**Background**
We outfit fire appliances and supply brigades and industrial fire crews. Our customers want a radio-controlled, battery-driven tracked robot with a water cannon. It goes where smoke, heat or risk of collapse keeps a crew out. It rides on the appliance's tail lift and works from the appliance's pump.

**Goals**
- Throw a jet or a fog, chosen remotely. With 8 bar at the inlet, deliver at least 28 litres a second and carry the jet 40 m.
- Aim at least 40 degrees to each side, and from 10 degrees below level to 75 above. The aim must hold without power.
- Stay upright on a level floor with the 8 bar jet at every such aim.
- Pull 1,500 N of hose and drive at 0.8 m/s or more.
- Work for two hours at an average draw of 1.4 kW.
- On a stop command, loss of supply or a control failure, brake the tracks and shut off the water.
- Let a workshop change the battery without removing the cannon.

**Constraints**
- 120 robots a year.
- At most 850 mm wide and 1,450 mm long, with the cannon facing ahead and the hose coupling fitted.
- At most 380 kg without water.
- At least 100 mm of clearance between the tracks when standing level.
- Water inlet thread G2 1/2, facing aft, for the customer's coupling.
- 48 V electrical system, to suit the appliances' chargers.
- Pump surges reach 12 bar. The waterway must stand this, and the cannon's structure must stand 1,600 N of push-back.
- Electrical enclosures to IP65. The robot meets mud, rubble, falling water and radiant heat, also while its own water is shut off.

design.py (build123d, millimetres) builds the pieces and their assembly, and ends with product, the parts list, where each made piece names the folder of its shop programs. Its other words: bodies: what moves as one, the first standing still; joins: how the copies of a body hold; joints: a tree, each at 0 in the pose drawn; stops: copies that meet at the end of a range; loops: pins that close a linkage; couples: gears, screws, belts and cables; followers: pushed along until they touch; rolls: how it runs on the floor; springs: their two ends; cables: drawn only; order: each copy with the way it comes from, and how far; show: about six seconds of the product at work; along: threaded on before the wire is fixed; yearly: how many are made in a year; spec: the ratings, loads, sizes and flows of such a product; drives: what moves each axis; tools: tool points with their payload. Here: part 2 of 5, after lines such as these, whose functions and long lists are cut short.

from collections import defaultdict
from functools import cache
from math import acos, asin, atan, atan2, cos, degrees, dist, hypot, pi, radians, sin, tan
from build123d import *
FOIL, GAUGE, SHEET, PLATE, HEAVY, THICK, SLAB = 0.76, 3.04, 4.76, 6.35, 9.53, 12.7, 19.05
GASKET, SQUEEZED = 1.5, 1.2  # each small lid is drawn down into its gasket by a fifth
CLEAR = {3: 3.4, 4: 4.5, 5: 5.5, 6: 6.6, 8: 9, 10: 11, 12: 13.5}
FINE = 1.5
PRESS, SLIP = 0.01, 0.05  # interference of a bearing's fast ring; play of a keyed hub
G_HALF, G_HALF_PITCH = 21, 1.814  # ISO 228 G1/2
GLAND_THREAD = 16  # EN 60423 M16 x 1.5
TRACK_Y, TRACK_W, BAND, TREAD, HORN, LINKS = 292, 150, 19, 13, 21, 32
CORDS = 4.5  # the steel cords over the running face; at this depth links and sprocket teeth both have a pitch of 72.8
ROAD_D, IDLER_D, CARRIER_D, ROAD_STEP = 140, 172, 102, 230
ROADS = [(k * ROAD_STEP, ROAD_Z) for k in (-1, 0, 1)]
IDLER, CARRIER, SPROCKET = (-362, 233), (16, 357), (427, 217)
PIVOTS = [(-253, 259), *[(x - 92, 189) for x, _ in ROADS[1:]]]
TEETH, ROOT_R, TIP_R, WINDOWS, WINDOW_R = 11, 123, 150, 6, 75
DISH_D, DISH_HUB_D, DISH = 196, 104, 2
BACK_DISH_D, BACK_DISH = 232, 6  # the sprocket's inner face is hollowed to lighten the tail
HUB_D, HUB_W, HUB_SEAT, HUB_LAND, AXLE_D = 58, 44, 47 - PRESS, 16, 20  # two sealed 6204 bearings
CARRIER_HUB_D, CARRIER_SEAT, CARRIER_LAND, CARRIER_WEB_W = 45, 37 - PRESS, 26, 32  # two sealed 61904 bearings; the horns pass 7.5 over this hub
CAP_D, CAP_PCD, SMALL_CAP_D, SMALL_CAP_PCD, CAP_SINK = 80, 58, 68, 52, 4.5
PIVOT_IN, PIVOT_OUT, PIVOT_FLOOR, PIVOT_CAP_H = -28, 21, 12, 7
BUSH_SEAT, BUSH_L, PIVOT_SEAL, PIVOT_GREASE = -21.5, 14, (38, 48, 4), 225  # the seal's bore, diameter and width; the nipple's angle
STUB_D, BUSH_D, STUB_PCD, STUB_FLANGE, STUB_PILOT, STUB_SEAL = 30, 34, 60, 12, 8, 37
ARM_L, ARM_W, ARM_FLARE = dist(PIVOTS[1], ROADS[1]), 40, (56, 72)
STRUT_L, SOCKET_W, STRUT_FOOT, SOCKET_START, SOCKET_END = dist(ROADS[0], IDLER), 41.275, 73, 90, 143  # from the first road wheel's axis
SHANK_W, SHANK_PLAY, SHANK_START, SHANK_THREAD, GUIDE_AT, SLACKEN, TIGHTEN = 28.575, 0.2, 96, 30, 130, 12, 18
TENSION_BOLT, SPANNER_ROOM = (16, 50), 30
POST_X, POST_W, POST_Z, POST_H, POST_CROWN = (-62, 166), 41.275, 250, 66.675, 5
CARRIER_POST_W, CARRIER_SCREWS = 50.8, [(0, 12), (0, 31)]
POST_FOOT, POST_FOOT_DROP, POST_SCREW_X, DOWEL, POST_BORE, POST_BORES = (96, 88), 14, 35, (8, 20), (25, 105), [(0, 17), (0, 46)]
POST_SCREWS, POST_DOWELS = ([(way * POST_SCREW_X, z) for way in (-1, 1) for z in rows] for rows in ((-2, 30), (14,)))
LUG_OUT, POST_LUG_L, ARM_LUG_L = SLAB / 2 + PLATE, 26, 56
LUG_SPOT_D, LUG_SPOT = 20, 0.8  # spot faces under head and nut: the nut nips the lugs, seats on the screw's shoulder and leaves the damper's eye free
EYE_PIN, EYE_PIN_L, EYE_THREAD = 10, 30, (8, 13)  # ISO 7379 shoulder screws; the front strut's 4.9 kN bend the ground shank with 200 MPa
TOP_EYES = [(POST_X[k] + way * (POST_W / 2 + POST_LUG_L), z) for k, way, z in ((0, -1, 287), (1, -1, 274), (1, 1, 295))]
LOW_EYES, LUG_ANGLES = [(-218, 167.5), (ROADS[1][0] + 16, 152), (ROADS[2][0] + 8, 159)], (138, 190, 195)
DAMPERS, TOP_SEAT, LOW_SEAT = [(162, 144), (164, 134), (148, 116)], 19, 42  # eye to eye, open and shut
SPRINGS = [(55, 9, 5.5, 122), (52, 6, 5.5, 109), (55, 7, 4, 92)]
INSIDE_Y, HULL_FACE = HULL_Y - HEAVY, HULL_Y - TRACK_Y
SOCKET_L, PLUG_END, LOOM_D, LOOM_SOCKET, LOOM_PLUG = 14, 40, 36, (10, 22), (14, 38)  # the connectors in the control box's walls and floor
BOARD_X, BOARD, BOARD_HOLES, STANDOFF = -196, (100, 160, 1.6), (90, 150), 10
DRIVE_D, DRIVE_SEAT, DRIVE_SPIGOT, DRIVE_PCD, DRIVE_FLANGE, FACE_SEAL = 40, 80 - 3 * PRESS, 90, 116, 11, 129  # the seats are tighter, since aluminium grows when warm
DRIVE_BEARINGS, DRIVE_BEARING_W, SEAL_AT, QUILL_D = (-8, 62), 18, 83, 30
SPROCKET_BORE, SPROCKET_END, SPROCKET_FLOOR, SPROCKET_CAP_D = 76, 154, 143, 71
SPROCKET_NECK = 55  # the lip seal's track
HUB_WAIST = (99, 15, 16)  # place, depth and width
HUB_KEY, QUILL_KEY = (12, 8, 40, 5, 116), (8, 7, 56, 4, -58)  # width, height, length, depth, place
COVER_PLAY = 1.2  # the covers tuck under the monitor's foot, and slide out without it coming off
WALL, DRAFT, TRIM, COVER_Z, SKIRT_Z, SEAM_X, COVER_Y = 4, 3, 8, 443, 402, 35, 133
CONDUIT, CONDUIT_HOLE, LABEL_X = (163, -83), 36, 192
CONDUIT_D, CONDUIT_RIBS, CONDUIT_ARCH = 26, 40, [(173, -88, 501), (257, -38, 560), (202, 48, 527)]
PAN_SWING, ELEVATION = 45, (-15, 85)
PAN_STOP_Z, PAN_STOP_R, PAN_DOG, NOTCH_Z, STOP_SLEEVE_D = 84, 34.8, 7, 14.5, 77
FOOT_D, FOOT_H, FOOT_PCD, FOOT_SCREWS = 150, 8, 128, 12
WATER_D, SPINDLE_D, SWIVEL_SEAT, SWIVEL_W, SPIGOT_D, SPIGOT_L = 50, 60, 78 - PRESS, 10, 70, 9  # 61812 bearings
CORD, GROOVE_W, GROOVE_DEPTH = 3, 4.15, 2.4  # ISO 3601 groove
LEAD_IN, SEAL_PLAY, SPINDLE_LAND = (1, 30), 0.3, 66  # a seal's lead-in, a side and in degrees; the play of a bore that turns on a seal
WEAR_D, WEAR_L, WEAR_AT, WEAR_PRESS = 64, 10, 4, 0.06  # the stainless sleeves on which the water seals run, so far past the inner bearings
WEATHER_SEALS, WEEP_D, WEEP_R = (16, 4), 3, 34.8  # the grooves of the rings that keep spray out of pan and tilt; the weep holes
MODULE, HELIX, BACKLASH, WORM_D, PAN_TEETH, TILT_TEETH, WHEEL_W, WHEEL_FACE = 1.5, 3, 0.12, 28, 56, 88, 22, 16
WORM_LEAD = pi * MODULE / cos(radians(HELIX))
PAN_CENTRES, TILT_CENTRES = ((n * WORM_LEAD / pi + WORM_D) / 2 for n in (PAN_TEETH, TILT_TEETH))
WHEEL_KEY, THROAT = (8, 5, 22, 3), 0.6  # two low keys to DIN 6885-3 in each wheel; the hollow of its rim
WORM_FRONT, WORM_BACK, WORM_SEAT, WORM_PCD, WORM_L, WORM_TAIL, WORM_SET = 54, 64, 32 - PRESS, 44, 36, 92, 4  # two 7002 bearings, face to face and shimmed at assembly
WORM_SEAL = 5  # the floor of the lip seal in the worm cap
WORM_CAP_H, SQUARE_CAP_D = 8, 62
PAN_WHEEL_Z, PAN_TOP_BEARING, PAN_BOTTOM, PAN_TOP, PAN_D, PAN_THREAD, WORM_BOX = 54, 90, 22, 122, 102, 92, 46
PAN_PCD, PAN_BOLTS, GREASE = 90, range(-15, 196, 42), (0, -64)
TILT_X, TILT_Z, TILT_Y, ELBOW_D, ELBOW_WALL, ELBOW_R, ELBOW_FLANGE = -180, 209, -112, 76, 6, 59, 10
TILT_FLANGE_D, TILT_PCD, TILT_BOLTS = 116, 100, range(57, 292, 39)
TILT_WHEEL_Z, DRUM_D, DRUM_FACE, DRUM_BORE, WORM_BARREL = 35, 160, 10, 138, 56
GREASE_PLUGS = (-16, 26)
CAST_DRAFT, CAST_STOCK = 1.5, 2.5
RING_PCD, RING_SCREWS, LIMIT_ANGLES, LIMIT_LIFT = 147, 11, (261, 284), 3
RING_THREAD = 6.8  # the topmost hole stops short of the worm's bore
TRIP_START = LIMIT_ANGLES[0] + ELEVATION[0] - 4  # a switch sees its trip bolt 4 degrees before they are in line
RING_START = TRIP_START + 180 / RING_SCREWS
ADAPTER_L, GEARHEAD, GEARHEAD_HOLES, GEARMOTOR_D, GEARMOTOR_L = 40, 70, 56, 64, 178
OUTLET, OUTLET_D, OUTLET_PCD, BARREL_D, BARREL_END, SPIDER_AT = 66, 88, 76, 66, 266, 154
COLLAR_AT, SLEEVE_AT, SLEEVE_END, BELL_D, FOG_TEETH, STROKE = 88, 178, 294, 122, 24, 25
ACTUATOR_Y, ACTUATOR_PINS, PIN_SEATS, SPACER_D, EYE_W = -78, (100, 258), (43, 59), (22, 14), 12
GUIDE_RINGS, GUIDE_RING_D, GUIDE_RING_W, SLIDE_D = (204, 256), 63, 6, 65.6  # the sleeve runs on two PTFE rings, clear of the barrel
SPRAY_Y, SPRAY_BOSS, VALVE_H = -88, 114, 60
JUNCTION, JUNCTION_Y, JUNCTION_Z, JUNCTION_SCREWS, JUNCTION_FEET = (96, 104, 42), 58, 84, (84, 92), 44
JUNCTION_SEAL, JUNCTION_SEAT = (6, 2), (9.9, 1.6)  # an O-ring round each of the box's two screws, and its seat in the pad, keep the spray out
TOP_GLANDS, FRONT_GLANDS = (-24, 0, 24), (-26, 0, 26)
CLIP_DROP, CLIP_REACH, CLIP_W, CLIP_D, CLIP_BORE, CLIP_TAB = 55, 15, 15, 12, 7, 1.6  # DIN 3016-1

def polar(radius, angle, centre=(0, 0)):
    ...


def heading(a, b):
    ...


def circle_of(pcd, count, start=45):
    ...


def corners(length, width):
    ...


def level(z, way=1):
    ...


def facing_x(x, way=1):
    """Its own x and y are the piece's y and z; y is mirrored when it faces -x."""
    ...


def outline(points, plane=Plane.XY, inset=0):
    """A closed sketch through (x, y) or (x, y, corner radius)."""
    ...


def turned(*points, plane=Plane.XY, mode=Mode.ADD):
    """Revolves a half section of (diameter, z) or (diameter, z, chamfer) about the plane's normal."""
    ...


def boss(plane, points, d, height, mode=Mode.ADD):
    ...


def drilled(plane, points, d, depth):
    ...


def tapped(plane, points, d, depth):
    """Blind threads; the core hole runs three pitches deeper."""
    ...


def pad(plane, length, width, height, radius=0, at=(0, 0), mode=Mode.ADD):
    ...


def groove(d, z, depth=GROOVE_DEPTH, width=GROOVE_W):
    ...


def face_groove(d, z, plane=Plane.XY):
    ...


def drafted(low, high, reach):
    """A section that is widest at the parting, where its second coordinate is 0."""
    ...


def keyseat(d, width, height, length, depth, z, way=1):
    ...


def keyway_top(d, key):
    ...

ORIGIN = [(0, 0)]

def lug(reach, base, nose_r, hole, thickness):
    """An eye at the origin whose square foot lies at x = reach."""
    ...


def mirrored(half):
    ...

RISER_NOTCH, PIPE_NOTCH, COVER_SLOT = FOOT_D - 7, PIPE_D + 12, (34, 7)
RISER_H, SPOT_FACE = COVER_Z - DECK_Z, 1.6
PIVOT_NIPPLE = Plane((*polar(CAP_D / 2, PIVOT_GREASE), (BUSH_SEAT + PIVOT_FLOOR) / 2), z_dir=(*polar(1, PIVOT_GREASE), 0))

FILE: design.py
@cache
def make_pivot_hub():
    seal = PIVOT_SEAL[1]
    with BuildPart() as p:  # grease enters between the bushes and leaves under the seal's lip
        turned((seal, PIVOT_IN, 0.5), (CAP_D, PIVOT_IN, 1), (CAP_D, PIVOT_OUT, 1), (46, PIVOT_OUT, 0.5), (46, PIVOT_FLOOR), (BUSH_D, PIVOT_FLOOR, 0.8), (BUSH_D, BUSH_SEAT, 0.8), (seal, BUSH_SEAT))
        tapped(level(PIVOT_OUT), circle_of(CAP_PCD, 4), 4, 9)
        tapped(PIVOT_NIPPLE, ORIGIN, 6, 8)
        drilled(PIVOT_NIPPLE, ORIGIN, 3, CAP_D / 2)
    return p.part


STUB_END = PIVOT_FLOOR + 2.1


@cache
def make_pivot_stub():
    journal, shoulder, flange = STUB_D - 0.05, BUSH_SEAT - 2.1, HULL_FACE + STUB_FLANGE
    with BuildPart() as p:
        turned((0, HULL_FACE - STUB_PILOT), (STUB_D, HULL_FACE - STUB_PILOT, 1), (STUB_D, HULL_FACE), (78, HULL_FACE, 0.5), (78, flange, 1), (PIVOT_SEAL[0], flange, 2), (PIVOT_SEAL[0], shoulder, 0.8), (journal, shoulder), (journal, STUB_END, 1), (0, STUB_END))
        face_groove(STUB_SEAL, HULL_FACE)
        drilled(level(flange), circle_of(STUB_PCD, 4), CLEAR[8], STUB_FLANGE)
        tapped(level(STUB_END), ORIGIN, 12, 20)
    return p.part


@cache
def make_arm_web():
    with BuildPart() as p:
        extrude(outline(mirrored([(0, ARM_FLARE[1] / 2), (ARM_FLARE[0], ARM_W / 2, 60), (ARM_L, ARM_W / 2)])), SLAB)
        drilled(level(SLAB), ORIGIN, CAP_D, SLAB)
        drilled(level(SLAB), [(ARM_L, 0)], HUB_D, SLAB)
    return p.part


STRUT_ANGLE = heading(ROADS[0], IDLER)


@cache
def make_crank_web():
    """Along x from the first road wheel's axis. It bridges the tension bolt's head, from the strut's foot to its socket."""
    pivot, seat = polar(dist(ROADS[0], PIVOTS[0]), heading(ROADS[0], PIVOTS[0]) - STRUT_ANGLE), -SOCKET_W / 2
    notch = [(STRUT_FOOT - 2, seat), (STRUT_FOOT - 2, -SPANNER_ROOM, 5), (SOCKET_START + 2, -SPANNER_ROOM, 5), (SOCKET_START + 2, seat)]
    with BuildPart() as p:
        extrude(outline([(28, seat), *notch, (SOCKET_END - 4, seat), (pivot[0] + 22, pivot[1]), (pivot[0] - 26, pivot[1]), (62, -70, 12), (52, -46, 10), (28, -34, 6)]), SLAB)
        drilled(level(SLAB), [pivot], CAP_D, SLAB)
    return p.part


@cache
def make_carrier_web():
    drop = CARRIER[1] - POST_Z - CARRIER_POST_W
    with BuildPart() as p:
        pad(Plane.XY, CARRIER_WEB_W, drop, SLAB, at=(0, -drop / 2))
        drilled(level(SLAB), ORIGIN, CARRIER_HUB_D, SLAB)
    return p.part


@cache
def make_arm_lug():
    with BuildPart() as p:
        lug(ARM_LUG_L, 32, 12, EYE_PIN, PLATE)
        drilled(level(PLATE), ORIGIN, LUG_SPOT_D, LUG_SPOT)
    return p.part


@cache
def make_post_lug():
    with BuildPart() as p:
        lug(POST_LUG_L, 32, 12, EYE_PIN, PLATE)
        drilled(level(PLATE), ORIGIN, LUG_SPOT_D, LUG_SPOT)
    return p.part


@cache
def make_strut_foot():
    """Along x from the first road wheel's axis, as are the socket and the shank. The tension bolt's head bears on its end."""
    with BuildPart() as p:
        pad(facing_x(STRUT_FOOT), SOCKET_W, SOCKET_W, -STRUT_FOOT)
        drilled(level(SOCKET_W / 2), ORIGIN, HUB_D, SOCKET_W)
    return p.part


@cache
def make_idler_socket():
    with BuildPart() as p:
        for width, mode in ((SOCKET_W, Mode.ADD), (SHANK_W + SHANK_PLAY, Mode.SUBTRACT)):
            pad(facing_x(SOCKET_START), width, width, SOCKET_END - SOCKET_START, mode=mode)
        drilled(level(SOCKET_W / 2), [(GUIDE_AT, 0)], 8, SOCKET_W / 2)
    return p.part


GUIDE_SLOT, GUIDE_DEPTH, GUIDE_MIDDLE = (SLACKEN + TIGHTEN + 5.5, 6), 3, GUIDE_AT + (SLACKEN - TIGHTEN) / 2


@cache
def make_idler_shank():
    with BuildPart() as p:  # its flats keep the idler upright; the slot only ends its travel
        pad(facing_x(SHANK_START), SHANK_W, SHANK_W, STRUT_L - SHANK_START)
        drilled(level(SHANK_W / 2), [(STRUT_L, 0)], HUB_D, SHANK_W)
        drilled(facing_x(SHANK_START, -1), ORIGIN, TENSION_BOLT[0], SHANK_THREAD)
        drilled(facing_x(STRUT_L), ORIGIN, TENSION_BOLT[0] + 1, STRUT_L - SHANK_START - SHANK_THREAD)
        pad(level(SHANK_W / 2), *GUIDE_SLOT, -GUIDE_DEPTH, GUIDE_SLOT[1] / 2, (GUIDE_MIDDLE, 0), Mode.SUBTRACT)
    return p.part


@cache
def make_spring_post():
    with BuildPart() as p:
        with BuildSketch(level(HULL_FACE + THICK)):
            with BuildLine():
                sides = Polyline((-POST_W / 2, POST_H - POST_CROWN), (-POST_W / 2, 0), (POST_W / 2, 0), (POST_W / 2, POST_H - POST_CROWN))
                ThreePointArc(sides @ 1, (0, POST_H), sides @ 0)
            make_face()
        extrude(amount=LUG_OUT - HULL_FACE - THICK)
        boss(level(HULL_FACE + THICK), POST_BORES, *POST_BORE, Mode.SUBTRACT)
    return p.part


@cache
def make_post_foot():
    with BuildPart() as p:
        pad(Plane.XY, *POST_FOOT, THICK, 8, (0, POST_FOOT[1] / 2 - POST_FOOT_DROP))
        drilled(level(THICK), POST_BORES, 16, THICK)  # they vent the post for welding and plating
        drilled(level(THICK), POST_SCREWS, 10, THICK)
        drilled(level(THICK), POST_DOWELS, DOWEL[0] - PRESS, THICK)
    return p.part


@cache
def make_carrier_post():
    with BuildPart() as p:
        pad(level(HULL_FACE), CARRIER_POST_W, CARRIER_POST_W, 18 - HULL_FACE, at=(0, CARRIER_POST_W / 2))
        tapped(level(HULL_FACE, -1), [(x, -y) for x, y in CARRIER_SCREWS], 10, 20)
    return p.part


def spring_length(k):
    return round(dist(TOP_EYES[k], LOW_EYES[k]) - TOP_SEAT - LOW_SEAT, 2)


def spring_bore(k):
    return SPRINGS[k][0] - 2 * SPRINGS[k][1]


def coil_spring(k):
    with BuildPart() as p:  # the coils are drawn as the tube that they fill
        boss(Plane.XY, ORIGIN, SPRINGS[k][0], spring_length(k))
        drilled(level(0, -1), ORIGIN, spring_bore(k), spring_length(k))
    return p.part


@cache
def make_front_spring():
    return coil_spring(0)


@cache
def make_middle_spring():
    return coil_spring(1)


@cache
def make_rear_spring():
    return coil_spring(2)


# Final drive

@cache
def make_sprocket():
    flank = [(ROOT_R, -9.5, 8), (TIP_R, -3, 6), (TIP_R, 3, 6), (ROOT_R, 9.5, 8)]
    with BuildPart() as p:
        extrude(outline([(*polar(r, 180 + a + 360 * k / TEETH), corner) for k in range(TEETH) for r, a, corner in flank]), THICK)
        boss(Plane.XY, ORIGIN, 2 * ROOT_R, THICK)
        with BuildSketch():
            with PolarLocations(WINDOW_R, WINDOWS, 30):
                SlotOverall(44, 27, rotation=90)
            Circle(SPROCKET_BORE / 2)
        extrude(amount=THICK, mode=Mode.SUBTRACT)
        turned((DISH_HUB_D, THICK - DISH), (DISH_D, THICK - DISH), (DISH_D, THICK), (DISH_HUB_D, THICK), mode=Mode.SUBTRACT)
        turned((DISH_HUB_D, 0), (BACK_DISH_D, 0), (BACK_DISH_D, BACK_DISH), (DISH_HUB_D, BACK_DISH), mode=Mode.SUBTRACT)
    return p.part


@cache
def make_sprocket_hub():
    start, seat, boss_d = DRIVE_BEARINGS[1] + DRIVE_BEARING_W, -HULL_FACE - THICK / 2, SPROCKET_BORE - 0.1
    with BuildPart() as p:  # the wide collar shields the lip seal from mud
        turned((DRIVE_D, start, 0.5), (SPROCKET_NECK, start, 1.2), (SPROCKET_NECK, 95), (92, 95, 1), *groove(92, *HUB_WAIST), (92, seat, 1), (boss_d, seat), (boss_d, SPROCKET_END, 2), (48, SPROCKET_END, 0.5), (48, SPROCKET_FLOOR), (DRIVE_D, SPROCKET_FLOOR))
        pad(level(start), keyway_top(DRIVE_D, HUB_KEY), HUB_KEY[0], SPROCKET_END, at=(keyway_top(DRIVE_D, HUB_KEY) / 2, 0), mode=Mode.SUBTRACT)
        tapped(level(SPROCKET_END), circle_of(CAP_PCD, 4), 4, 9)
    return p.part


@cache
def make_drive_shaft():
    inner, collar, hub, end = -96, DRIVE_BEARINGS[0], DRIVE_BEARINGS[1] + DRIVE_BEARING_W, SPROCKET_FLOOR - 1
    with BuildPart() as p:
        turned((0, inner), (QUILL_D, inner, 1), (QUILL_D, collar - 5), (48, collar - 5, 0.5), (48, collar), (DRIVE_D, collar), (DRIVE_D, hub - 1), (DRIVE_D - SLIP, hub), (DRIVE_D - SLIP, end, 1), (0, end))
        keyseat(DRIVE_D, *HUB_KEY)
        keyseat(QUILL_D, *QUILL_KEY)
        tapped(level(end), ORIGIN, 14, 25)
    return p.part


@cache
def make_drive_housing():
    inner, outer, end = *DRIVE_BEARINGS, 93
    with BuildPart() as p:
        turned((DRIVE_SEAT, inner, 0.8), (DRIVE_SPIGOT - 0.3, inner, 1), (DRIVE_SPIGOT - 0.3, 0), (144, 0, 0.5), (144, DRIVE_FLANGE, 1), (94, DRIVE_FLANGE, 1), (94, end, 1),
               (DRIVE_SEAT, end, 1), (DRIVE_SEAT, outer), (72, outer), (72, inner + DRIVE_BEARING_W), (DRIVE_SEAT, inner + DRIVE_BEARING_W))
        face_groove(FACE_SEAL, 0)  # outside the screws, whose heads have sealing rings
        drilled(level(DRIVE_FLANGE), circle_of(DRIVE_PCD, 8), CLEAR[8], DRIVE_FLANGE)
    return p.part


# Monitor: two hollow swivels, each with a fixed worm wheel that its housing walks round

def lead_in(plane, d):
    """At the mouth of a bore that a seal enters; the plane's normal points into the bore."""
    depth = LEAD_IN[0] / tan(radians(LEAD_IN[1]))
    turned((0, 0), (d + 2 * LEAD_IN[0], 0), (d, depth), (0, depth), plane=plane, mode=Mode.SUBTRACT)


def spindle_end(wheel_z, bearing_z):
    """The half section from the first bearing's shoulder to the nose: seats, ring groove, seal groove."""
    shoulder, ring, nose = wheel_z - WHEEL_W / 2 - SWIVEL_W, bearing_z + SWIVEL_W, SPINDLE_D - SEAL_PLAY
    return [(SPINDLE_LAND, shoulder, 0.8), (SPINDLE_D, shoulder), *groove(SPINDLE_D, ring, 1.5, 2.15)[:3], (nose, ring + 2.15), *groove(nose, ring + 8, GROOVE_DEPTH - 0.1), (nose, ring + 16, 1), (WATER_D, ring + 16, 0.5)]


TILT_BEARING, STOP_SLEEVE_L = TILT_WHEEL_Z + WHEEL_W / 2, PAN_TOP_BEARING - PAN_WHEEL_Z - WHEEL_W / 2
PAN_KEYS = PAN_WHEEL_Z, PAN_TOP_BEARING - STOP_SLEEVE_L / 2


@cache
def make_pan_spindle():
    plug = SPINDLE_D - 0.1
    with BuildPart() as p:
        turned((WATER_D, -12, 1), (plug, -12, 1), *groove(plug, -8.5), (plug, 0), (RISER_NOTCH - 1, 0), (RISER_NOTCH - 1, COVER_PLAY), (FOOT_D, COVER_PLAY, 0.5), (FOOT_D, FOOT_H, 1), (SPINDLE_LAND, FOOT_H, 1),
               *groove(SPINDLE_LAND, WEATHER_SEALS[0]), *spindle_end(PAN_WHEEL_Z, PAN_TOP_BEARING))
        for z in PAN_KEYS:
            keyseat(SPINDLE_D, *WHEEL_KEY, z)
        keyseat(SPINDLE_D, *WHEEL_KEY, PAN_WHEEL_Z, -1)
        drilled(level(FOOT_H), circle_of(FOOT_PCD, FOOT_SCREWS), CLEAR[6], FOOT_H)
    return p.part


@cache
def make_tilt_spindle():
    plug = SPIGOT_D - 0.1
    with BuildPart() as p:
        turned((WATER_D, -SPIGOT_L, 4), (plug, -SPIGOT_L, 0.8), *groove(plug, -6.5), (plug, 0), (TILT_FLANGE_D, 0, 0.5), *groove(TILT_FLANGE_D, WEATHER_SEALS[1]), (TILT_FLANGE_D, DRUM_FACE, 0.5),
               (SPINDLE_LAND, DRUM_FACE), *spindle_end(TILT_WHEEL_Z, TILT_BEARING))
        for way in (-1, 1):
            keyseat(SPINDLE_D, *WHEEL_KEY, TILT_WHEEL_Z, way)
        drilled(level(DRUM_FACE), [polar(TILT_PCD / 2, -a) for a in TILT_BOLTS], 6, DRUM_FACE)
    return p.part


WORM_ROOT, WORM_TIP = WORM_D - 2.5 * MODULE, WORM_D + 2 * MODULE
WORM_GAP = WORM_LEAD / 2 - 2.5 * MODULE * tan(radians(20))
WORM_BEARINGS, WORM_JOURNAL, TANG = (WORM_SET - WORM_FRONT, WORM_BACK - WORM_SET - 9), 15 + PRESS, (5, 8)
WORM_NOSE = -WORM_FRONT - 10


def worm_blank(seat=WORM_JOURNAL):
    front, back = WORM_BEARINGS[0] + 9, WORM_BEARINGS[1]
    with BuildPart() as p:
        turned((0, WORM_NOSE), (seat, WORM_NOSE, 0.8), (seat, front), (19, front), (19, -WORM_L / 2), (WORM_TIP, -WORM_L / 2, 3), (WORM_TIP, WORM_L / 2, 3), (19, WORM_L / 2), (19, back), (seat, back),
               (seat, back + 10, 0.5), (12, back + 10), (12, WORM_TAIL, 0.8), (0, WORM_TAIL), plane=Plane.XY.rotated((0, 0, 100)))
    return p.part


@cache
def make_worm():
    """One right-hand start, hardened; slotted for the motor's tang, with a flat on its tail for a knob or crank."""
    mouth = WORM_GAP / 2 + (WORM_TIP + 1 - WORM_ROOT) / 2 * tan(radians(20))
    with BuildPart() as turn:
        with BuildLine():
            Helix(WORM_LEAD, WORM_LEAD, WORM_D / 2)
        sweep(outline([(WORM_ROOT / 2, -WORM_GAP / 2), (WORM_TIP / 2 + 0.5, -mouth), (WORM_TIP / 2 + 0.5, mouth), (WORM_ROOT / 2, WORM_GAP / 2)], Plane.XZ), is_frenet=True)
    with BuildPart() as p:
        add(worm_blank())
        for k in range(-5, 5):
            add(Pos(0, 0, k * WORM_LEAD) * turn.part, mode=Mode.SUBTRACT, clean=False)
        pad(level(WORM_NOSE), 16, *TANG, mode=Mode.SUBTRACT)
        pad(level(WORM_TAIL), 4, 12, -18, at=(7, 0), mode=Mode.SUBTRACT)
    return p.part


PAN_BEARING = PAN_WHEEL_Z - WHEEL_W / 2 - SWIVEL_W
JUNCTION_PAD, PAD_SCREWS = Plane((0, JUNCTION_Y, PAN_WHEEL_Z), (1, 0, 0), (0, 1, 0)), circle_of(JUNCTION_FEET, 2, 0)

@cache
def make_pan_gland():
    top, pilot, bore = PAN_BEARING + SWIVEL_W - 1, PAN_THREAD - FINE - 0.1, SPINDLE_LAND + SEAL_PLAY
    with BuildPart() as p:
        turned((bore, FOOT_H + 2), (PAN_D, FOOT_H + 2, 1), (PAN_D, PAN_BOTTOM, 0.5), *groove(PAN_THREAD, PAN_BOTTOM, 1.2, 3)[1:], (PAN_THREAD, PAN_BOTTOM + 12), (pilot, PAN_BOTTOM + 13), (pilot, top, 1), (SWIVEL_SEAT, top, 0.5),
               (SWIVEL_SEAT, PAN_BEARING), (73, PAN_BEARING), (73, PAN_BEARING - 2), (bore, PAN_BEARING - 2))
        lead_in(level(FOOT_H + 2), bore)
        drilled(facing_x(PAN_D / 2), [(0, FOOT_H + 8)], 6.2, 6)  # for a hook spanner
    return p.part


def swivel_bore(bearing_z):
    """From the inner bearing's shoulder to the waterway."""
    top = bearing_z + SWIVEL_W
    mouth, floor = top + WEAR_AT, top + WEAR_AT + WEAR_L
    return [(SWIVEL_SEAT, top), (73, top), (73, mouth), (WEAR_D, mouth, 0.5), (WEAR_D, floor), (SPINDLE_D, floor), (SPINDLE_D, top + 17), (WATER_D, top + 17)]


@cache
def make_wear_sleeve():
    with BuildPart() as p:  # pressed into the warmed housing on anaerobic compound, which seals its back
        turned((SPINDLE_D, 0), (WEAR_D + WEAR_PRESS, 0), (WEAR_D + WEAR_PRESS, WEAR_L, 0.5), (SPINDLE_D, WEAR_L))
        lead_in(Plane.XY, SPINDLE_D)
    return p.part


def worm_bore(y, z):
    drilled(facing_x(WORM_BACK), [(y, z)], WORM_SEAT, WORM_FRONT + WORM_BACK)
    for x, way in ((WORM_BACK, 1), (-WORM_FRONT, -1)):
        tapped(facing_x(x, way), [(way * y + a, z + b) for a, b in circle_of(WORM_PCD, 4)], 4, 11)


@cache
def make_pan_housing():
    plug, room, band = SPIGOT_D - 0.1, PAN_THREAD - FINE, level(PAN_WHEEL_Z - WORM_BOX / 2)
    outer = -PAN_CENTRES - WORM_BOX / 2
    with BuildPart() as p:
        turned((0, PAN_BOTTOM), (PAN_D, PAN_BOTTOM), (PAN_D, PAN_TOP), (plug, PAN_TOP), *groove(plug, PAN_TOP + 2.5), (plug, PAN_TOP + SPIGOT_L, 0.8), (0, PAN_TOP + SPIGOT_L))
        with BuildSketch(band) as plan:  # worm box and junction box pad
            Circle(PAN_D / 2)
            Polygon((-WORM_FRONT, outer), (WORM_BACK, outer), (WORM_BACK, outer + WORM_BOX), (0, outer + WORM_BOX), (-48, 0), (-WORM_FRONT, outer + WORM_BOX), align=None)
            with Locations((0, JUNCTION_Y / 2)):
                Rectangle(JUNCTION_FEET + 16, JUNCTION_Y)
            fillet([v for v in plan.vertices() if abs(hypot(v.X, v.Y) - PAN_D / 2) < 0.01 and abs(v.Y) > 1], 10)
        extrude(amount=WORM_BOX)
        turned((0, PAN_BOTTOM), (PAN_THREAD, PAN_BOTTOM), (PAN_THREAD, PAN_BOTTOM + 15), (room, PAN_BOTTOM + 15), (room, PAN_WHEEL_Z + 12), (SWIVEL_SEAT, PAN_WHEEL_Z + 12, 1), *swivel_bore(PAN_TOP_BEARING),
               (WATER_D, PAN_TOP + SPIGOT_L), (0, PAN_TOP + SPIGOT_L), mode=Mode.SUBTRACT)
        worm_bore(-PAN_CENTRES, PAN_WHEEL_Z)
        drilled(Plane.XZ.offset(-PAN_STOP_R), [(0, PAN_STOP_Z)], 10, PAN_D / 2)
        drilled(Plane.XZ.offset(-WEEP_R), [(0, PAN_TOP_BEARING + SWIVEL_W + 2)], WEEP_D, PAN_D / 2)
        drilled(band.offset(WORM_BOX), [GREASE], 6, WORM_BOX / 2)
        tapped(level(PAN_TOP), [polar(PAN_PCD / 2, a) for a in PAN_BOLTS], 5, 13)
        tapped(JUNCTION_PAD, PAD_SCREWS, 5, 11)
        drilled(JUNCTION_PAD, PAD_SCREWS, *JUNCTION_SEAT)
    return p.part


ELBOW_Z, ELBOW_END = ELBOW_FLANGE + ELBOW_R, Plane((TILT_X, TILT_Y, TILT_Z - PAN_TOP), (1, 0, 0), (0, -1, 0))
ELBOW_RISE = degrees(atan2(ELBOW_END.origin.Z - ELBOW_Z, -TILT_X))


def elbow_pipe(d):
    """Up from the pan flange, out to the left, and round in a half circle to the tilt flange."""
    start, end = Vector(0, TILT_Y - ELBOW_FLANGE, ELBOW_Z), ELBOW_END.offset(ELBOW_FLANGE).origin
    with BuildPart() as p:
        with BuildLine():
            rise = Line((0, 0, 0), (0, 0, ELBOW_FLANGE))
            knee = TangentArc(rise @ 1, (0, -ELBOW_R, ELBOW_Z), tangent=(0, 0, 1))
            Line(knee @ 1, start)
            TangentArc(start, end, tangent=(0, -1, 0))
            Line(end, ELBOW_END.origin)
        with BuildSketch():
            Circle(d / 2)
        sweep()
    return p.part


@cache
def elbow_skin():
    parting = Plane(ELBOW_END.origin, (0, -1, 0), (-1, 0, 0)).rotated((0, ELBOW_RISE, 0))
    with BuildPart() as flange:
        boss(ELBOW_END, ORIGIN, TILT_FLANGE_D, 2 * ELBOW_FLANGE)
        extrude(outline(drafted(-ELBOW_FLANGE, ELBOW_FLANGE + SPOT_FACE, TILT_FLANGE_D / 2 + 1), parting), TILT_FLANGE_D, both=True, mode=Mode.INTERSECT)
    with BuildPart() as p:
        add(elbow_pipe(ELBOW_D))
        boss(Plane.XY, ORIGIN, PAN_D, ELBOW_FLANGE + SPOT_FACE)
        add(flange.part)
        turned((0, ELBOW_Z + 20), (42, ELBOW_Z + 20), (34, SPRAY_BOSS), (0, SPRAY_BOSS), plane=Plane((0, SPRAY_Y, 0)))
        fillet(p.edges().filter_by(GeomType.BSPLINE).filter_by_position(Axis.X, -PAN_D, PAN_D), 3)
    return p.part


@cache
def make_elbow():
    with BuildPart() as p:
        add(elbow_skin())
        add(elbow_pipe(ELBOW_D - 2 * ELBOW_WALL), mode=Mode.SUBTRACT)
        for flange, pcd, angles, d in ((Plane.XY, PAN_PCD, PAN_BOLTS, 5), (ELBOW_END, TILT_PCD, TILT_BOLTS, 6)):
            bolts = [polar(pcd / 2, a) for a in angles]
            boss(flange, ORIGIN, SPIGOT_D, SPIGOT_L + 0.5, Mode.SUBTRACT)
            lead_in(flange, SPIGOT_D)
            boss(flange, bolts, CLEAR[d], ELBOW_FLANGE, Mode.SUBTRACT)
            boss(flange.offset(ELBOW_FLANGE), bolts, d + 5, SPOT_FACE + 2, Mode.SUBTRACT)
        drilled(level(SPRAY_BOSS), [(0, SPRAY_Y)], G_HALF, SPRAY_BOSS - ELBOW_Z)
    return p.part


SWIVEL = Plane((0, TILT_Y, 0), (1, 0, 0), (0, 1, 0))
OUTLET_R, WORM_FLAT = -TILT_Y - TILT_BEARING - SWIVEL_W - 17, (82, WORM_BARREL + 1)
CLIP_Y = TILT_Y + TILT_WHEEL_Z + WORM_BARREL / 2 + (TILT_CENTRES + WORM_BARREL / 2 - CLIP_DROP) * tan(radians(CAST_DRAFT))
CLIP_SEAT = Plane((0, CLIP_Y, -CLIP_DROP), (1, 0, 0), (0, *polar(1, -CAST_DRAFT)))


def outlet_pipe(d):
    with BuildPart() as p:
        with BuildLine():
            inlet = Line((0, TILT_Y + DRUM_FACE), (0, -OUTLET_R))
            knee = TangentArc(inlet @ 1, (-OUTLET_R, 0), tangent=(0, 1))
            Line(knee @ 1, (-OUTLET, 0))
        with BuildSketch(SWIVEL.offset(DRUM_FACE)):
            Circle(d / 2)
        sweep()
    return p.part


@cache
def tilt_skin():
    """The casting's outside, with its machining stock."""
    worm_y, barrel, top, neck = TILT_Y + TILT_WHEEL_Z, WORM_BARREL / 2, TILT_CENTRES + WORM_BARREL / 2, WATER_D / 2 + 8
    with BuildPart() as flange:
        boss(facing_x(-OUTLET - 10), ORIGIN, OUTLET_D, 40)
        extrude(outline(drafted(-OUTLET - CAST_STOCK, 18 - OUTLET, OUTLET_D / 2 + 1), Plane.XZ), OUTLET_D, both=True, mode=Mode.INTERSECT)
    with BuildPart() as p:
        boss(SWIVEL, ORIGIN, DRUM_D, -TILT_Y)
        extrude(outline(drafted(-WORM_FRONT - CAST_STOCK, WORM_BACK + CAST_STOCK, top + 1)[1:5], Plane.XZ), -TILT_Y)
        section = [(*c, barrel - 1) if c[1] == top else c for c in drafted(worm_y - barrel, worm_y + barrel, top)]
        extrude(outline(section, Plane.YZ), DRUM_D, both=True, mode=Mode.INTERSECT)
        turned((0, 60), (96, 60), (80, 73), (0, 73), plane=SWIVEL)
        add([outlet_pipe(2 * neck), flange.part])
        for root in ((-neck, TILT_Y + 73, 0), (18 - OUTLET, 0, -neck), (0, worm_y + barrel, 45)):
            fillet(min(p.edges(), key=lambda edge: (edge @ 0.5 - root).length), 2.5)
    return p.part


@cache
def make_tilt_housing():
    with BuildPart() as p:
        add(tilt_skin())
        split(bisect_by=SWIVEL.offset(DRUM_FACE))
        boss(facing_x(-OUTLET), ORIGIN, OUTLET_D + 1, -10, Mode.SUBTRACT)
        add(outlet_pipe(WATER_D), mode=Mode.SUBTRACT)
        bore = swivel_bore(TILT_BEARING)[:-1]
        turned((0, DRUM_FACE), (DRUM_BORE, DRUM_FACE), (DRUM_BORE, TILT_BEARING), (SWIVEL_SEAT, TILT_BEARING, 0.5), *bore, (0, bore[-1][1]), plane=SWIVEL, mode=Mode.SUBTRACT)
        worm_bore(TILT_Y + TILT_WHEEL_Z, TILT_CENTRES)
        for x, depth in ((-WORM_FRONT, -20), (WORM_BACK, 20)):
            pad(facing_x(x), *WORM_FLAT, depth, at=(TILT_Y + TILT_WHEEL_Z, TILT_CENTRES), mode=Mode.SUBTRACT)
        tapped(Plane.XZ.offset(-TILT_Y - DRUM_FACE), circle_of(RING_PCD, RING_SCREWS, RING_START), 4, RING_THREAD)
        drilled(facing_x(-OUTLET, -1), ORIGIN, SPINDLE_D, 12)
        lead_in(facing_x(-OUTLET), SPINDLE_D)
        boss(SWIVEL.offset(TILT_BEARING + SWIVEL_W), [polar(WEEP_R, 45)], WEEP_D, 24, Mode.SUBTRACT)
        drilled(level(TILT_CENTRES + WORM_BARREL / 2), [(x, TILT_Y + TILT_WHEEL_Z) for x in GREASE_PLUGS], 8, WORM_BARREL / 2)
        tapped(facing_x(-OUTLET, -1), circle_of(OUTLET_PCD, 4), 5, 12)
        tapped(CLIP_SEAT, ORIGIN, 6, 10)
    return p.part


@cache
def make_tilt_ring():
    """Closes the tilt housing and holds its outer bearing; every second hole is tapped, and two of these carry the trip bolts."""
    seat, recess = TILT_WHEEL_Z - WHEEL_W / 2 - SWIVEL_W, TILT_FLANGE_D + SEAL_PLAY
    with BuildPart() as p:
        turned((recess, 2), (DRUM_D, 2, 1), (DRUM_D, DRUM_FACE), (DRUM_BORE - 0.1, DRUM_FACE), (DRUM_BORE - 0.1, 16, 1), (90, 16), (90, seat + SWIVEL_W, 0.5), (SWIVEL_SEAT, seat + SWIVEL_W, 0.5), (SWIVEL_SEAT, seat), (73, seat), (73, DRUM_FACE + 1), (recess, DRUM_FACE + 1))
        lead_in(level(2), recess)
        drilled(level(2, -1), circle_of(RING_PCD, RING_SCREWS, RING_START), CLEAR[4], DRUM_FACE)
        drilled(level(2, -1), circle_of(RING_PCD, RING_SCREWS, RING_START), 8, CAP_SINK)
        drilled(level(2, -1), circle_of(RING_PCD, RING_SCREWS, TRIP_START), 5, DRUM_FACE)
    return p.part


@cache
def make_limit_bracket():
    bolts = [polar(TILT_PCD / 2, a) for a in TILT_BOLTS[-2:]]
    with BuildPart() as p:
        extrude(outline([(-26, -41, 3), (-26, -86, 10), (29, -86, 10), (29, -41, 3)]), GAUGE)
        drilled(level(GAUGE), bolts, CLEAR[6], GAUGE)
        drilled(level(GAUGE), [polar(RING_PCD / 2, a) for a in LIMIT_ANGLES], 12, GAUGE)
    return p.part


@cache
def make_motor_adapter():
    with BuildPart() as p:
        turned((26, -WORM_SET), (WORM_SEAT - 0.1, -WORM_SET, 0.5), (WORM_SEAT - 0.1, 0), (WORM_BARREL - 1, 0), (WORM_BARREL - 1, ADAPTER_L), (26, ADAPTER_L))
        pad(level(ADAPTER_L), GEARHEAD, GEARHEAD, -14, 5)
        drilled(level(ADAPTER_L), ORIGIN, 26, ADAPTER_L)
        drilled(level(ADAPTER_L), circle_of(WORM_PCD, 4), CLEAR[4], ADAPTER_L)
        drilled(level(ADAPTER_L), circle_of(WORM_PCD, 4), 8, ADAPTER_L - 11)
        drilled(level(ADAPTER_L), corners(GEARHEAD_HOLES, GEARHEAD_HOLES), 5, 14)
    return p.part


def worm_cap(d):
    turned((26, -WORM_SET), (WORM_SEAT - 0.1, -WORM_SET, 0.5), (WORM_SEAT - 0.1, 0), (d, 0), (d, WORM_CAP_H, 0.5), (12.5, WORM_CAP_H), (12.5, WORM_SEAL), (26, WORM_SEAL))
    drilled(level(WORM_CAP_H), circle_of(WORM_PCD, 4), CLEAR[4], WORM_CAP_H)
    drilled(level(WORM_CAP_H), circle_of(WORM_PCD, 4), 8, CAP_SINK)


@cache
def make_worm_cap():
    with BuildPart() as p:
        worm_cap(WORM_BARREL)
    return p.part


@cache
def make_square_worm_cap():
    with BuildPart() as p:
        worm_cap(SQUARE_CAP_D)
        pad(level(-WORM_SET), WORM_BOX, WORM_BOX, WORM_SET + WORM_CAP_H, mode=Mode.INTERSECT)
    return p.part


KNOB_AT, KNOB_SCREW = WORM_BACK + 10, 7


@cache
def make_hand_knob():
    with BuildPart() as p:
        turned((0, 22), (12, 22), (12, 0, 0.5), (28, 0, 0.5), (28, 14), (56, 14, 3), *groove(56, 20, 1, 2), *groove(56, 26, 1, 2), (56, 34, 3), (44, 34), (42, 33), (0, 33))
        drilled(facing_x(14), [(0, KNOB_SCREW)], 5, 14)
    return p.part


# Nozzle, along z from the tilt axis: the sleeve slides forward to gather the fog into a jet

# The spider drops through the wider approach bore, and is shrunk into its seat with the barrel at 100 C
SPIDER_D, SPIDER_H, SPIDER_PRESS, APPROACH_D, SPOKES = 51, 26, 0.05, 51.6, 3


@cache
def make_barrel():
    plug, seat = SPINDLE_D - 0.1, BARREL_D - 0.1
    rear, front = (groove(SLIDE_D, z, (SLIDE_D - GUIDE_RING_D) / 2, GUIDE_RING_W) for z in GUIDE_RINGS)
    with BuildPart() as p:
        turned((APPROACH_D, OUTLET - 11, 0.5), (plug, OUTLET - 11, 0.8), *groove(plug, OUTLET - 8), (plug, OUTLET), (OUTLET_D, OUTLET, 0.5), (OUTLET_D, OUTLET + 10, 1), (seat, OUTLET + 10), (seat, SLEEVE_AT - 1), (SLIDE_D, SLEEVE_AT),
               *rear, *groove(SLIDE_D, BARREL_END - 30, GROOVE_DEPTH - 0.1), *front, (SLIDE_D, BARREL_END, 1), (48, BARREL_END, 4),
               (48, SPIDER_AT + SPIDER_H), (SPIDER_D, SPIDER_AT + SPIDER_H), (SPIDER_D, SPIDER_AT), (APPROACH_D, SPIDER_AT - 2))
        drilled(level(OUTLET + 10), circle_of(OUTLET_PCD, 4), CLEAR[5], 10)
    return p.part


@cache
def make_spider():
    with BuildPart() as p:
        turned((10, 0), (SPIDER_D + SPIDER_PRESS, 0, 0.5), (SPIDER_D + SPIDER_PRESS, SPIDER_H, 0.8), (10, SPIDER_H))
        with BuildSketch() as windows:
            Circle(23.5)
            Circle(9, mode=Mode.SUBTRACT)
            with PolarLocations(15, SPOKES):
                Rectangle(30, 4, mode=Mode.SUBTRACT)
            fillet(windows.vertices(), 3.5)
        extrude(amount=SPIDER_H, mode=Mode.SUBTRACT)
    return p.part


BAFFLE_AT = BARREL_END - 11


@cache
def make_baffle():
    with BuildPart() as p:  # 8.5 from the barrel's lip: 32 litres a second at 30 m/s, with 8 bar at the inlet
        turned((0, BAFFLE_AT), (18, BAFFLE_AT), (18, BAFFLE_AT + 4), (52, BAFFLE_AT + 21), (52, BAFFLE_AT + 25, 1), (30, BAFFLE_AT + 25, 3), (30, 316), (24, 324), (0, 324))
        tapped(level(BAFFLE_AT, -1), ORIGIN, 10, 22)
    return p.part


def pin_seat(k):
    side = Plane((0, -PIN_SEATS[k], ACTUATOR_PINS[k]), (1, 0, 0), (0, -1, 0))
    boss(side, ORIGIN, SPACER_D[k] + 1, 5, Mode.SUBTRACT)
    return side


COLLAR_SCREWS = (COLLAR_AT + 12, COLLAR_AT + 32)


@cache
def make_actuator_collar():
    with BuildPart() as p:
        turned((BARREL_D, COLLAR_AT, 0.5), (90, COLLAR_AT, 2), (90, COLLAR_AT + 56), (76, COLLAR_AT + 72), (76, SLEEVE_AT, 0.5), (BARREL_D, SLEEVE_AT, 0.5))
        drilled(pin_seat(0), ORIGIN, 6, 20)
        drilled(facing_x(45), [(0, z) for z in COLLAR_SCREWS], 8, 20)
    return p.part


FOG_SLOT, FOG_DEPTH = 6.35, 9


@cache
def make_spray_sleeve():
    with BuildPart() as p:
        turned((BARREL_D, SLEEVE_AT, 1.5), (84, SLEEVE_AT, 2), (84, 203), (96, 203, 2), (96, 238), (BELL_D, 244, 3), (BELL_D, SLEEVE_END, 3), (102, SLEEVE_END), (102, SLEEVE_END - FOG_DEPTH - 1), (BARREL_D, BARREL_END))
        tapped(pin_seat(1), ORIGIN, 6, 14)
        with BuildSketch(level(SLEEVE_END)):
            with PolarLocations(BELL_D / 2 - 5, FOG_TEETH):
                Rectangle(20, FOG_SLOT)
        extrude(amount=-FOG_DEPTH, mode=Mode.SUBTRACT)
    return p.part


def spacer(d, bore, length):
    with BuildPart() as p:
        turned((bore, 0), (d, 0, 0.3), (d, length, 0.3), (bore, length))
    return p.part


@cache
def make_long_spacer():
    return spacer(SPACER_D[0], CLEAR[6], -ACTUATOR_Y - EYE_W / 2 - PIN_SEATS[0])


@cache
def make_short_spacer():
    return spacer(SPACER_D[1], CLEAR[6], -ACTUATOR_Y - EYE_W / 2 - PIN_SEATS[1])


@cache
def pan_notch():
    apex = (0, -(PAN_DOG / 2 + SLIP) / sin(radians(PAN_SWING)))
    with BuildSketch(level(NOTCH_Z)) as notch:
        add(outline([apex, *[polar(STOP_SLEEVE_D, 90 + a, apex) for a in (-PAN_SWING, 0, PAN_SWING)]]))
        Circle(33.1, mode=Mode.SUBTRACT)
        fillet(notch.vertices().sort_by(Axis.Y)[:2], 1.7)
    return notch.sketch


@cache
def make_stop_sleeve():
    """Keyed to the pan spindle. The housing's stop screw runs in its notch, whose ends guard the cables if the pan overruns or is wound by hand."""
    bore, top = SPINDLE_D + SLIP, keyway_top(SPINDLE_D, WHEEL_KEY)
    with BuildPart() as p:
        turned((bore, 0, 0.5), (STOP_SLEEVE_D, 0, 0.5), (STOP_SLEEVE_D, STOP_SLEEVE_L - 2, 0.5), (SPINDLE_LAND + 1, STOP_SLEEVE_L - 2), (SPINDLE_LAND + 1, STOP_SLEEVE_L), (bore, STOP_SLEEVE_L, 0.5))
        extrude(pan_notch(), STOP_SLEEVE_L, mode=Mode.SUBTRACT)
        pad(Plane.XY, top, WHEEL_KEY[0], STOP_SLEEVE_L, at=(top / 2, 0), mode=Mode.SUBTRACT)
    return p.part


@cache
def make_drive_spacer():
    return spacer(48, DRIVE_D + 0.3, DRIVE_BEARINGS[1] - DRIVE_BEARINGS[0] - DRIVE_BEARING_W)


SPRAY_D, SPRAY_STUD = 41, (8, 9)
SPRAY_PORTS, SPRAY_PORT_D, SPRAY_PORT_Z, SPRAY_NECK, SPRAY_SEAT, SPRAY_DROOP = 6, 3.5, 83.5, 18, 89, 40


@cache
def make_spray_head():
    stud, end = SPRAY_STUD[0], SPRAY_SEAT + SPRAY_STUD[1] - 1
    with BuildPart() as p:
        turned((12, -11), (G_HALF, -11, 1.2), *groove(G_HALF, -3, 1.5, 3)[:3], (28, 0, 0.5), (28, 40), (36, 40, 2), *groove(36, 60, 1.5, 3), (36, 68), (SPRAY_D, 68, 1), (SPRAY_D, 74), (SPRAY_NECK, 80), (SPRAY_NECK, SPRAY_SEAT),
               *groove(stud, SPRAY_SEAT, 0.9, 2)[1:], (stud, end, 0.8), (0, end), (0, SPRAY_SEAT - 3), (12, SPRAY_SEAT - 3))
        for k in range(SPRAY_PORTS):
            drilled(Plane.YZ.rotated((0, 0, 360 * k / SPRAY_PORTS)).offset(SPRAY_NECK), [(0, SPRAY_PORT_Z)], SPRAY_PORT_D, SPRAY_NECK)
    return p.part


@cache
def make_spray_cap():
    lip = SPRAY_SEAT - (SPRAY_D - SPRAY_NECK - 2) / 2 * tan(radians(SPRAY_DROOP))
    with BuildPart() as p:  # the jets strike its hollow cone and leave as an umbrella, which comes down on covers and tracks 450 out
        turned((0, SPRAY_SEAT), (SPRAY_NECK + 1, SPRAY_SEAT), (SPRAY_D - 1, lip), (SPRAY_D, lip), (SPRAY_D, 90), (24, 104), (12, 107), (0, 107))
        tapped(level(SPRAY_SEAT, -1), ORIGIN, *SPRAY_STUD)
    return p.part


JUNCTION_WALL, JUNCTION_FLOOR, JUNCTION_PORT, TERMINALS = 6, 4, 23, (56, 40, 26)
JUNCTION_HOLES = [(s * JUNCTION_FEET / 2, JUNCTION_Z - PAN_WHEEL_Z) for s in (-1, 1)]


@cache
def make_junction_box():
    """Lies on its back; its own +y is down on the robot."""
    length, width, height = JUNCTION
    with BuildPart() as p:
        pad(Plane.XY, length, width, height, 8)
        with BuildSketch(level(height)) as room:
            Rectangle(length - 2 * JUNCTION_WALL, width - 2 * JUNCTION_WALL)
            with Locations(*corners(*JUNCTION_SCREWS)):
                Circle(5, mode=Mode.SUBTRACT)
            fillet(room.vertices(), 6)
        extrude(amount=JUNCTION_FLOOR - height, mode=Mode.SUBTRACT)
        tapped(level(height), corners(*JUNCTION_SCREWS), 4, 10)
        drilled(level(JUNCTION_FLOOR), JUNCTION_HOLES, CLEAR[5], JUNCTION_FLOOR)
        drilled(Plane.XZ.offset(width / 2), [(x, JUNCTION_PORT) for x in TOP_GLANDS], 12, JUNCTION_WALL)
        drilled(facing_x(-length / 2, -1), [(y, JUNCTION_PORT) for y in FRONT_GLANDS], 12, JUNCTION_WALL)
        drilled(facing_x(length / 2), [(0, JUNCTION_PORT)], 20, JUNCTION_WALL)
    return p.part


def junction_plate(thickness):
    with BuildPart() as p:
        pad(Plane.XY, *JUNCTION[:2], thickness, 8)
        drilled(level(thickness), corners(*JUNCTION_SCREWS), CLEAR[4], thickness)
    return p.part


@cache
def make_junction_gasket():
    return junction_plate(GASKET)


@cache
def make_junction_lid():
    return junction_plate(GAUGE)


@cache
def make_control_board():
    with BuildPart() as p:
        pad(Plane.XY, *BOARD)
        drilled(level(BOARD[2]), corners(*BOARD_HOLES), 3.2, BOARD[2])
    return p.part


# Standard parts and bought units, by their outside sizes
# Bushes and lip seals are drawn without their oversize; the hose swivel, cooling valve, vent and switches without what moves in them

SOCKET_HEAD = {3: (5.5, 2.5), 4: (7, 3), 5: (8.5, 4), 6: (10, 5), 8: (13, 6), 10: (16, 8)}
HEXAGON = {5: (8, 3.5), 6: (10, 4), 8: (13, 5.3), 10: (16, 6.4), 12: (18, 7.5), 14: (21, 8.8), 16: (24, 10)}


def hexagon(plane, flats, height, mode=Mode.ADD):
    extrude(outline(circle_of(flats / cos(radians(30)), 6, 0), plane), height, mode=mode)


@cache
def make_screw(d, length):
    with BuildPart() as p:
        turned((0, -length), (d, -length, 0.5), (d, 0), (SOCKET_HEAD[d][0], 0), (SOCKET_HEAD[d][0], d, d / 10), (0, d))
        hexagon(level(d), SOCKET_HEAD[d][1], -0.55 * d, Mode.SUBTRACT)
    return p.part


@cache
def make_bolt(d, length):
    with BuildPart() as p:
        turned((0, -length), (d, -length, 0.5), (d, 0), (0, 0))
        hexagon(Plane.XY, *HEXAGON[d])
    return p.part


@cache
def make_flange_bolt(d, length, flange_d, height):
    with BuildPart() as p:
        turned((0, -length), (d, -length, 0.5), (d, 0), (flange_d, 0), (flange_d, d / 5), (0, d / 5))
        hexagon(Plane.XY, HEXAGON[d][0], height)
    return p.part


@cache
def make_shoulder_screw():
    shank, thread, end = EYE_PIN - 0.03, EYE_THREAD[0], -EYE_PIN_L - EYE_THREAD[1]
    with BuildPart() as p:
        turned((0, end), (thread, end, 0.5), (thread, -EYE_PIN_L), (shank, -EYE_PIN_L, 0.3), (shank, 0), (16, 0), (16, 7, 0.8), (0, 7))
        hexagon(level(7), 5, -4, Mode.SUBTRACT)
    return p.part


@cache
def make_dowel(d, length):
    with BuildPart() as p:
        turned((0, 0), (d, 0, 0.4), (d, length, 0.4), (0, length))
    return p.part


@cache
def make_set_screw(d, length, dog_d=0):
    dog = d / 2 * bool(dog_d)
    with BuildPart() as p:
        turned((0, -length), *([(dog_d, -length), (dog_d, dog - length)] if dog else []), (d, dog - length, 0.6), (d, 0), (0, 0))
        hexagon(Plane.XY, d / 2, -0.45 * d, Mode.SUBTRACT)
    return p.part


@cache
def make_nut(d, flats, height):
    with BuildPart() as p:
        hexagon(Plane.XY, flats, height)
        drilled(level(height), ORIGIN, d, height)
    return p.part


@cache
def make_cable_clip():
    with BuildPart() as p:  # band and rubber lining are drawn as one
        boss(Plane.XY, ORIGIN, CLIP_W, CLIP_TAB)
        pad(Plane.XY, CLIP_W, CLIP_REACH, CLIP_TAB, at=(0, CLIP_REACH / 2))
        boss(facing_x(-CLIP_W / 2), [(CLIP_REACH, CLIP_D / 2)], CLIP_D, CLIP_W)
        drilled(facing_x(CLIP_W / 2), [(CLIP_REACH, CLIP_D / 2)], CLIP_BORE, CLIP_W)
        drilled(level(CLIP_TAB), ORIGIN, CLEAR[6], CLIP_TAB)
    return p.part


@cache
def make_lock_nut():
    with BuildPart() as p:
        hexagon(Plane.XY, 13, 9.4)
        turned((8, 0), (15.2, 0), (15.2, 6.4), (13, 7.2), (12.2, 7.2), (10.4, 9.4), (8, 9.4), mode=Mode.INTERSECT)
        turned((8, 0), (17.9, 0), (17.9, 1.2), (12, 2.6), (8, 2.6))
    return p.part


@cache
def make_ring(bore, d, height):
    with BuildPart() as p:
        turned((bore, 0), (d, 0), (d, height), (bore, height))
    return p.part


@cache
def make_circlip():
    with BuildPart() as p:
        add(make_ring(SPINDLE_D - 3, 66, 2))
        pad(Plane.XY, SPINDLE_D, 6, 2, at=(SPINDLE_D / 2, 0), mode=Mode.SUBTRACT)
    return p.part


@cache
def make_guide_ring():
    with BuildPart() as p:
        add(make_ring(GUIDE_RING_D, BARREL_D - SLIP, GUIDE_RING_W - 0.1))
        pad(Plane.XY, BARREL_D, 2, GUIDE_RING_W, at=(BARREL_D / 2, 0), mode=Mode.SUBTRACT)
    return p.part


@cache
def make_o_ring(bore, cord=CORD):
    with BuildPart() as p:
        Torus((bore + cord) / 2, cord / 2)
    return p.part


@cache
def make_key(width, height, length):
    with BuildPart() as p:
        pad(Plane.YZ, width, length, height, width / 2)
    return p.part


@cache
def make_bush():
    with BuildPart() as p:
        turned((STUB_D, -BUSH_L), (BUSH_D, -BUSH_L, 0.5), (BUSH_D, 0), (42, 0), (42, 2), (STUB_D, 2, 0.5))
    return p.part


@cache
def make_gland(thread, bore):
    with BuildPart() as p:
        turned((bore, -6), (thread, -6), (thread, 6), (thread + 4, 6), (thread + 4, thread + 6, 2.5), (bore, thread + 6))
        hexagon(Plane.XY, thread + 4, 4)
        drilled(level(4), ORIGIN, bore, 4)
    return p.part


@cache
def make_panel_socket():
    with BuildPart() as p:
        turned((0, -SOCKET_L), (13, -SOCKET_L), (13, -6), (GLAND_THREAD, -6), (GLAND_THREAD, SOCKET_L, 0.5), (0, SOCKET_L))
        hexagon(Plane.XY, GLAND_THREAD + 3, 4)
    return p.part


@cache
def make_cable_plug():
    with BuildPart() as p:
        turned((0, SOCKET_L), (GLAND_THREAD, SOCKET_L), (GLAND_THREAD, 6), (19, 6), (19, 20), (17, 20), (17, PLUG_END, 2), (0, PLUG_END))
    return p.part


@cache
def make_loom_socket():
    with BuildPart() as p:
        turned((0, -LOOM_SOCKET[1]), (LOOM_D, -LOOM_SOCKET[1], 1), (LOOM_D, 0), (LOOM_D + 6, 0), (LOOM_D + 6, 3), (LOOM_D, 3), (LOOM_D, LOOM_SOCKET[0]), (0, LOOM_SOCKET[0]))
    return p.part


@cache
def make_loom_plug():
    start, end = LOOM_PLUG
    with BuildPart() as p:  # its leads leave aft
        turned((0, -LOOM_SOCKET[1]), (LOOM_D, -LOOM_SOCKET[1]), (LOOM_D, -start), (LOOM_D + 6, -start), (LOOM_D + 6, -end), (0, -end))
        pad(level(-end), LOOM_D, LOOM_D + 4, 14, at=(LOOM_D / 2, 0))
    return p.part


@cache
def conduit_path():
    start, way = (*CONDUIT, COVER_Z + WALL), (0, 0, 1)
    with BuildLine() as path:
        for point in CONDUIT_ARCH:
            arc = TangentArc(start, point, tangent=way)
            start, way = point, arc % 1
    return path.wire()


@cache
def make_conduit():
    path, core, bore = conduit_path(), CONDUIT_D - 4, CONDUIT_D - 7
    stations = [Plane(path @ (k / CONDUIT_RIBS), z_dir=path % (k / CONDUIT_RIBS)) for k in range(CONDUIT_RIBS)]
    with BuildPart() as rib:
        turned((core - 1, -3), (CONDUIT_D, -2), (CONDUIT_D, 2), (core - 1, 3))
    with BuildPart() as p:
        with BuildSketch(stations[0]):
            Circle(core / 2)
            Circle(bore / 2, mode=Mode.SUBTRACT)
        sweep(path=path)
        turned((bore, 0), (CONDUIT_D, 0), (CONDUIT_D, -3 * WALL), (bore, -3 * WALL), plane=stations[0])
        add([plane * rib.part for plane in stations[1:]])
    return p.part


@cache
def make_conduit_gland():
    with BuildPart() as p:
        hexagon(Plane.XY, 30, 6)
        turned((0, -6), (20, -6), (20, 6), (32, 6), (32, 32, 2), (26.4, 32), (26.4, 12), (0, 12))
        drilled(level(12), ORIGIN, 14, 18)
    return p.part


@cache
def make_plug(thread):
    with BuildPart() as p:
        boss(Plane.XY, ORIGIN, thread, -6)
        hexagon(Plane.XY, thread + 3, 5)
    return p.part


@cache
def make_grease_nipple():
    with BuildPart() as p:
        turned((0, -5.5), (6, -5.5), (6, 3), (4.5, 6), (6.5, 8), (4, 10.5), (0, 10.5))
        hexagon(Plane.XY, 7, 3)
    return p.part


@cache
def make_grommet():
    with BuildPart() as p:
        turned((CONDUIT_D, 3), (50, 3, 1), (50, 0), (CONDUIT_HOLE, 0), (CONDUIT_HOLE, -WALL), (CONDUIT_HOLE + 2, -WALL), (CONDUIT_HOLE - 1, -WALL - 2), (CONDUIT_D, -WALL - 2))
    return p.part


@cache
def make_standoff():
    with BuildPart() as p:
        hexagon(Plane.XY, 5.5, STANDOFF)
        boss(Plane.XY, ORIGIN, 3, -6)
        drilled(level(STANDOFF), ORIGIN, 3, 7)
    return p.part


TRACK_LOOP = [(SPROCKET, ROOT_R), (CARRIER, CARRIER_D / 2), (IDLER, IDLER_D / 2), (ROADS[0], ROAD_D / 2), (ROADS[2], ROAD_D / 2)]
TRACK_LEAVES = [heading(a, b) - degrees(acos((ra - rb) / dist(a, b))) for (a, ra), (b, rb) in zip(TRACK_LOOP, TRACK_LOOP[1:] + TRACK_LOOP[:1])]


def track_wraps(out):
    """For each wheel: centre, radius, and the angle at which the track meets it and by which it wraps it."""
    return [(c, r + out, TRACK_LEAVES[k - 1], (TRACK_LEAVES[k] - TRACK_LEAVES[k - 1]) % 360) for k, (c, r) in enumerate(TRACK_LOOP)]

def track_place(run):
    """The place so far along the steel cords; its y points out of the loop."""
    wraps = track_wraps(CORDS)
    for (c, r, meet, wrap), (c2, r2, meet2, _) in zip(wraps * 2, (wraps * 3)[1:]):
        arc, straight = r * radians(wrap), dist(polar(r, meet2, c), polar(r2, meet2, c2))
        if run < arc + straight:
            angle = meet + min(degrees(run / r), wrap)
            return Location((*polar(max(run - arc, 0), angle + 90, polar(r - CORDS, angle, c)), 0), (0, 0, angle - 90))
        run -= arc + straight


def track_outline(out):
    with BuildSketch() as sketch:
        with BuildLine():
            arcs = [CenterArc(*wrap) for wrap in track_wraps(out)]
            for before, after in zip(arcs, arcs[1:] + arcs[:1]):
                Line(before @ 1, after @ 0)
        make_face()
    return sketch.face()


def tread_lug(reach):
    with BuildPart() as p:
        extrude(outline([(-25, BAND - 5), (25, BAND - 5), (10, BAND + TREAD), (-10, BAND + TREAD)], level(10)), reach - 10)
        extrude(outline([(0, 10), (BAND, 10), (BAND + TREAD, 15), (BAND + TREAD, reach - 16), (BAND + 4, reach), (0, reach)], Plane.YZ), 30, both=True, mode=Mode.INTERSECT)
    return p.part
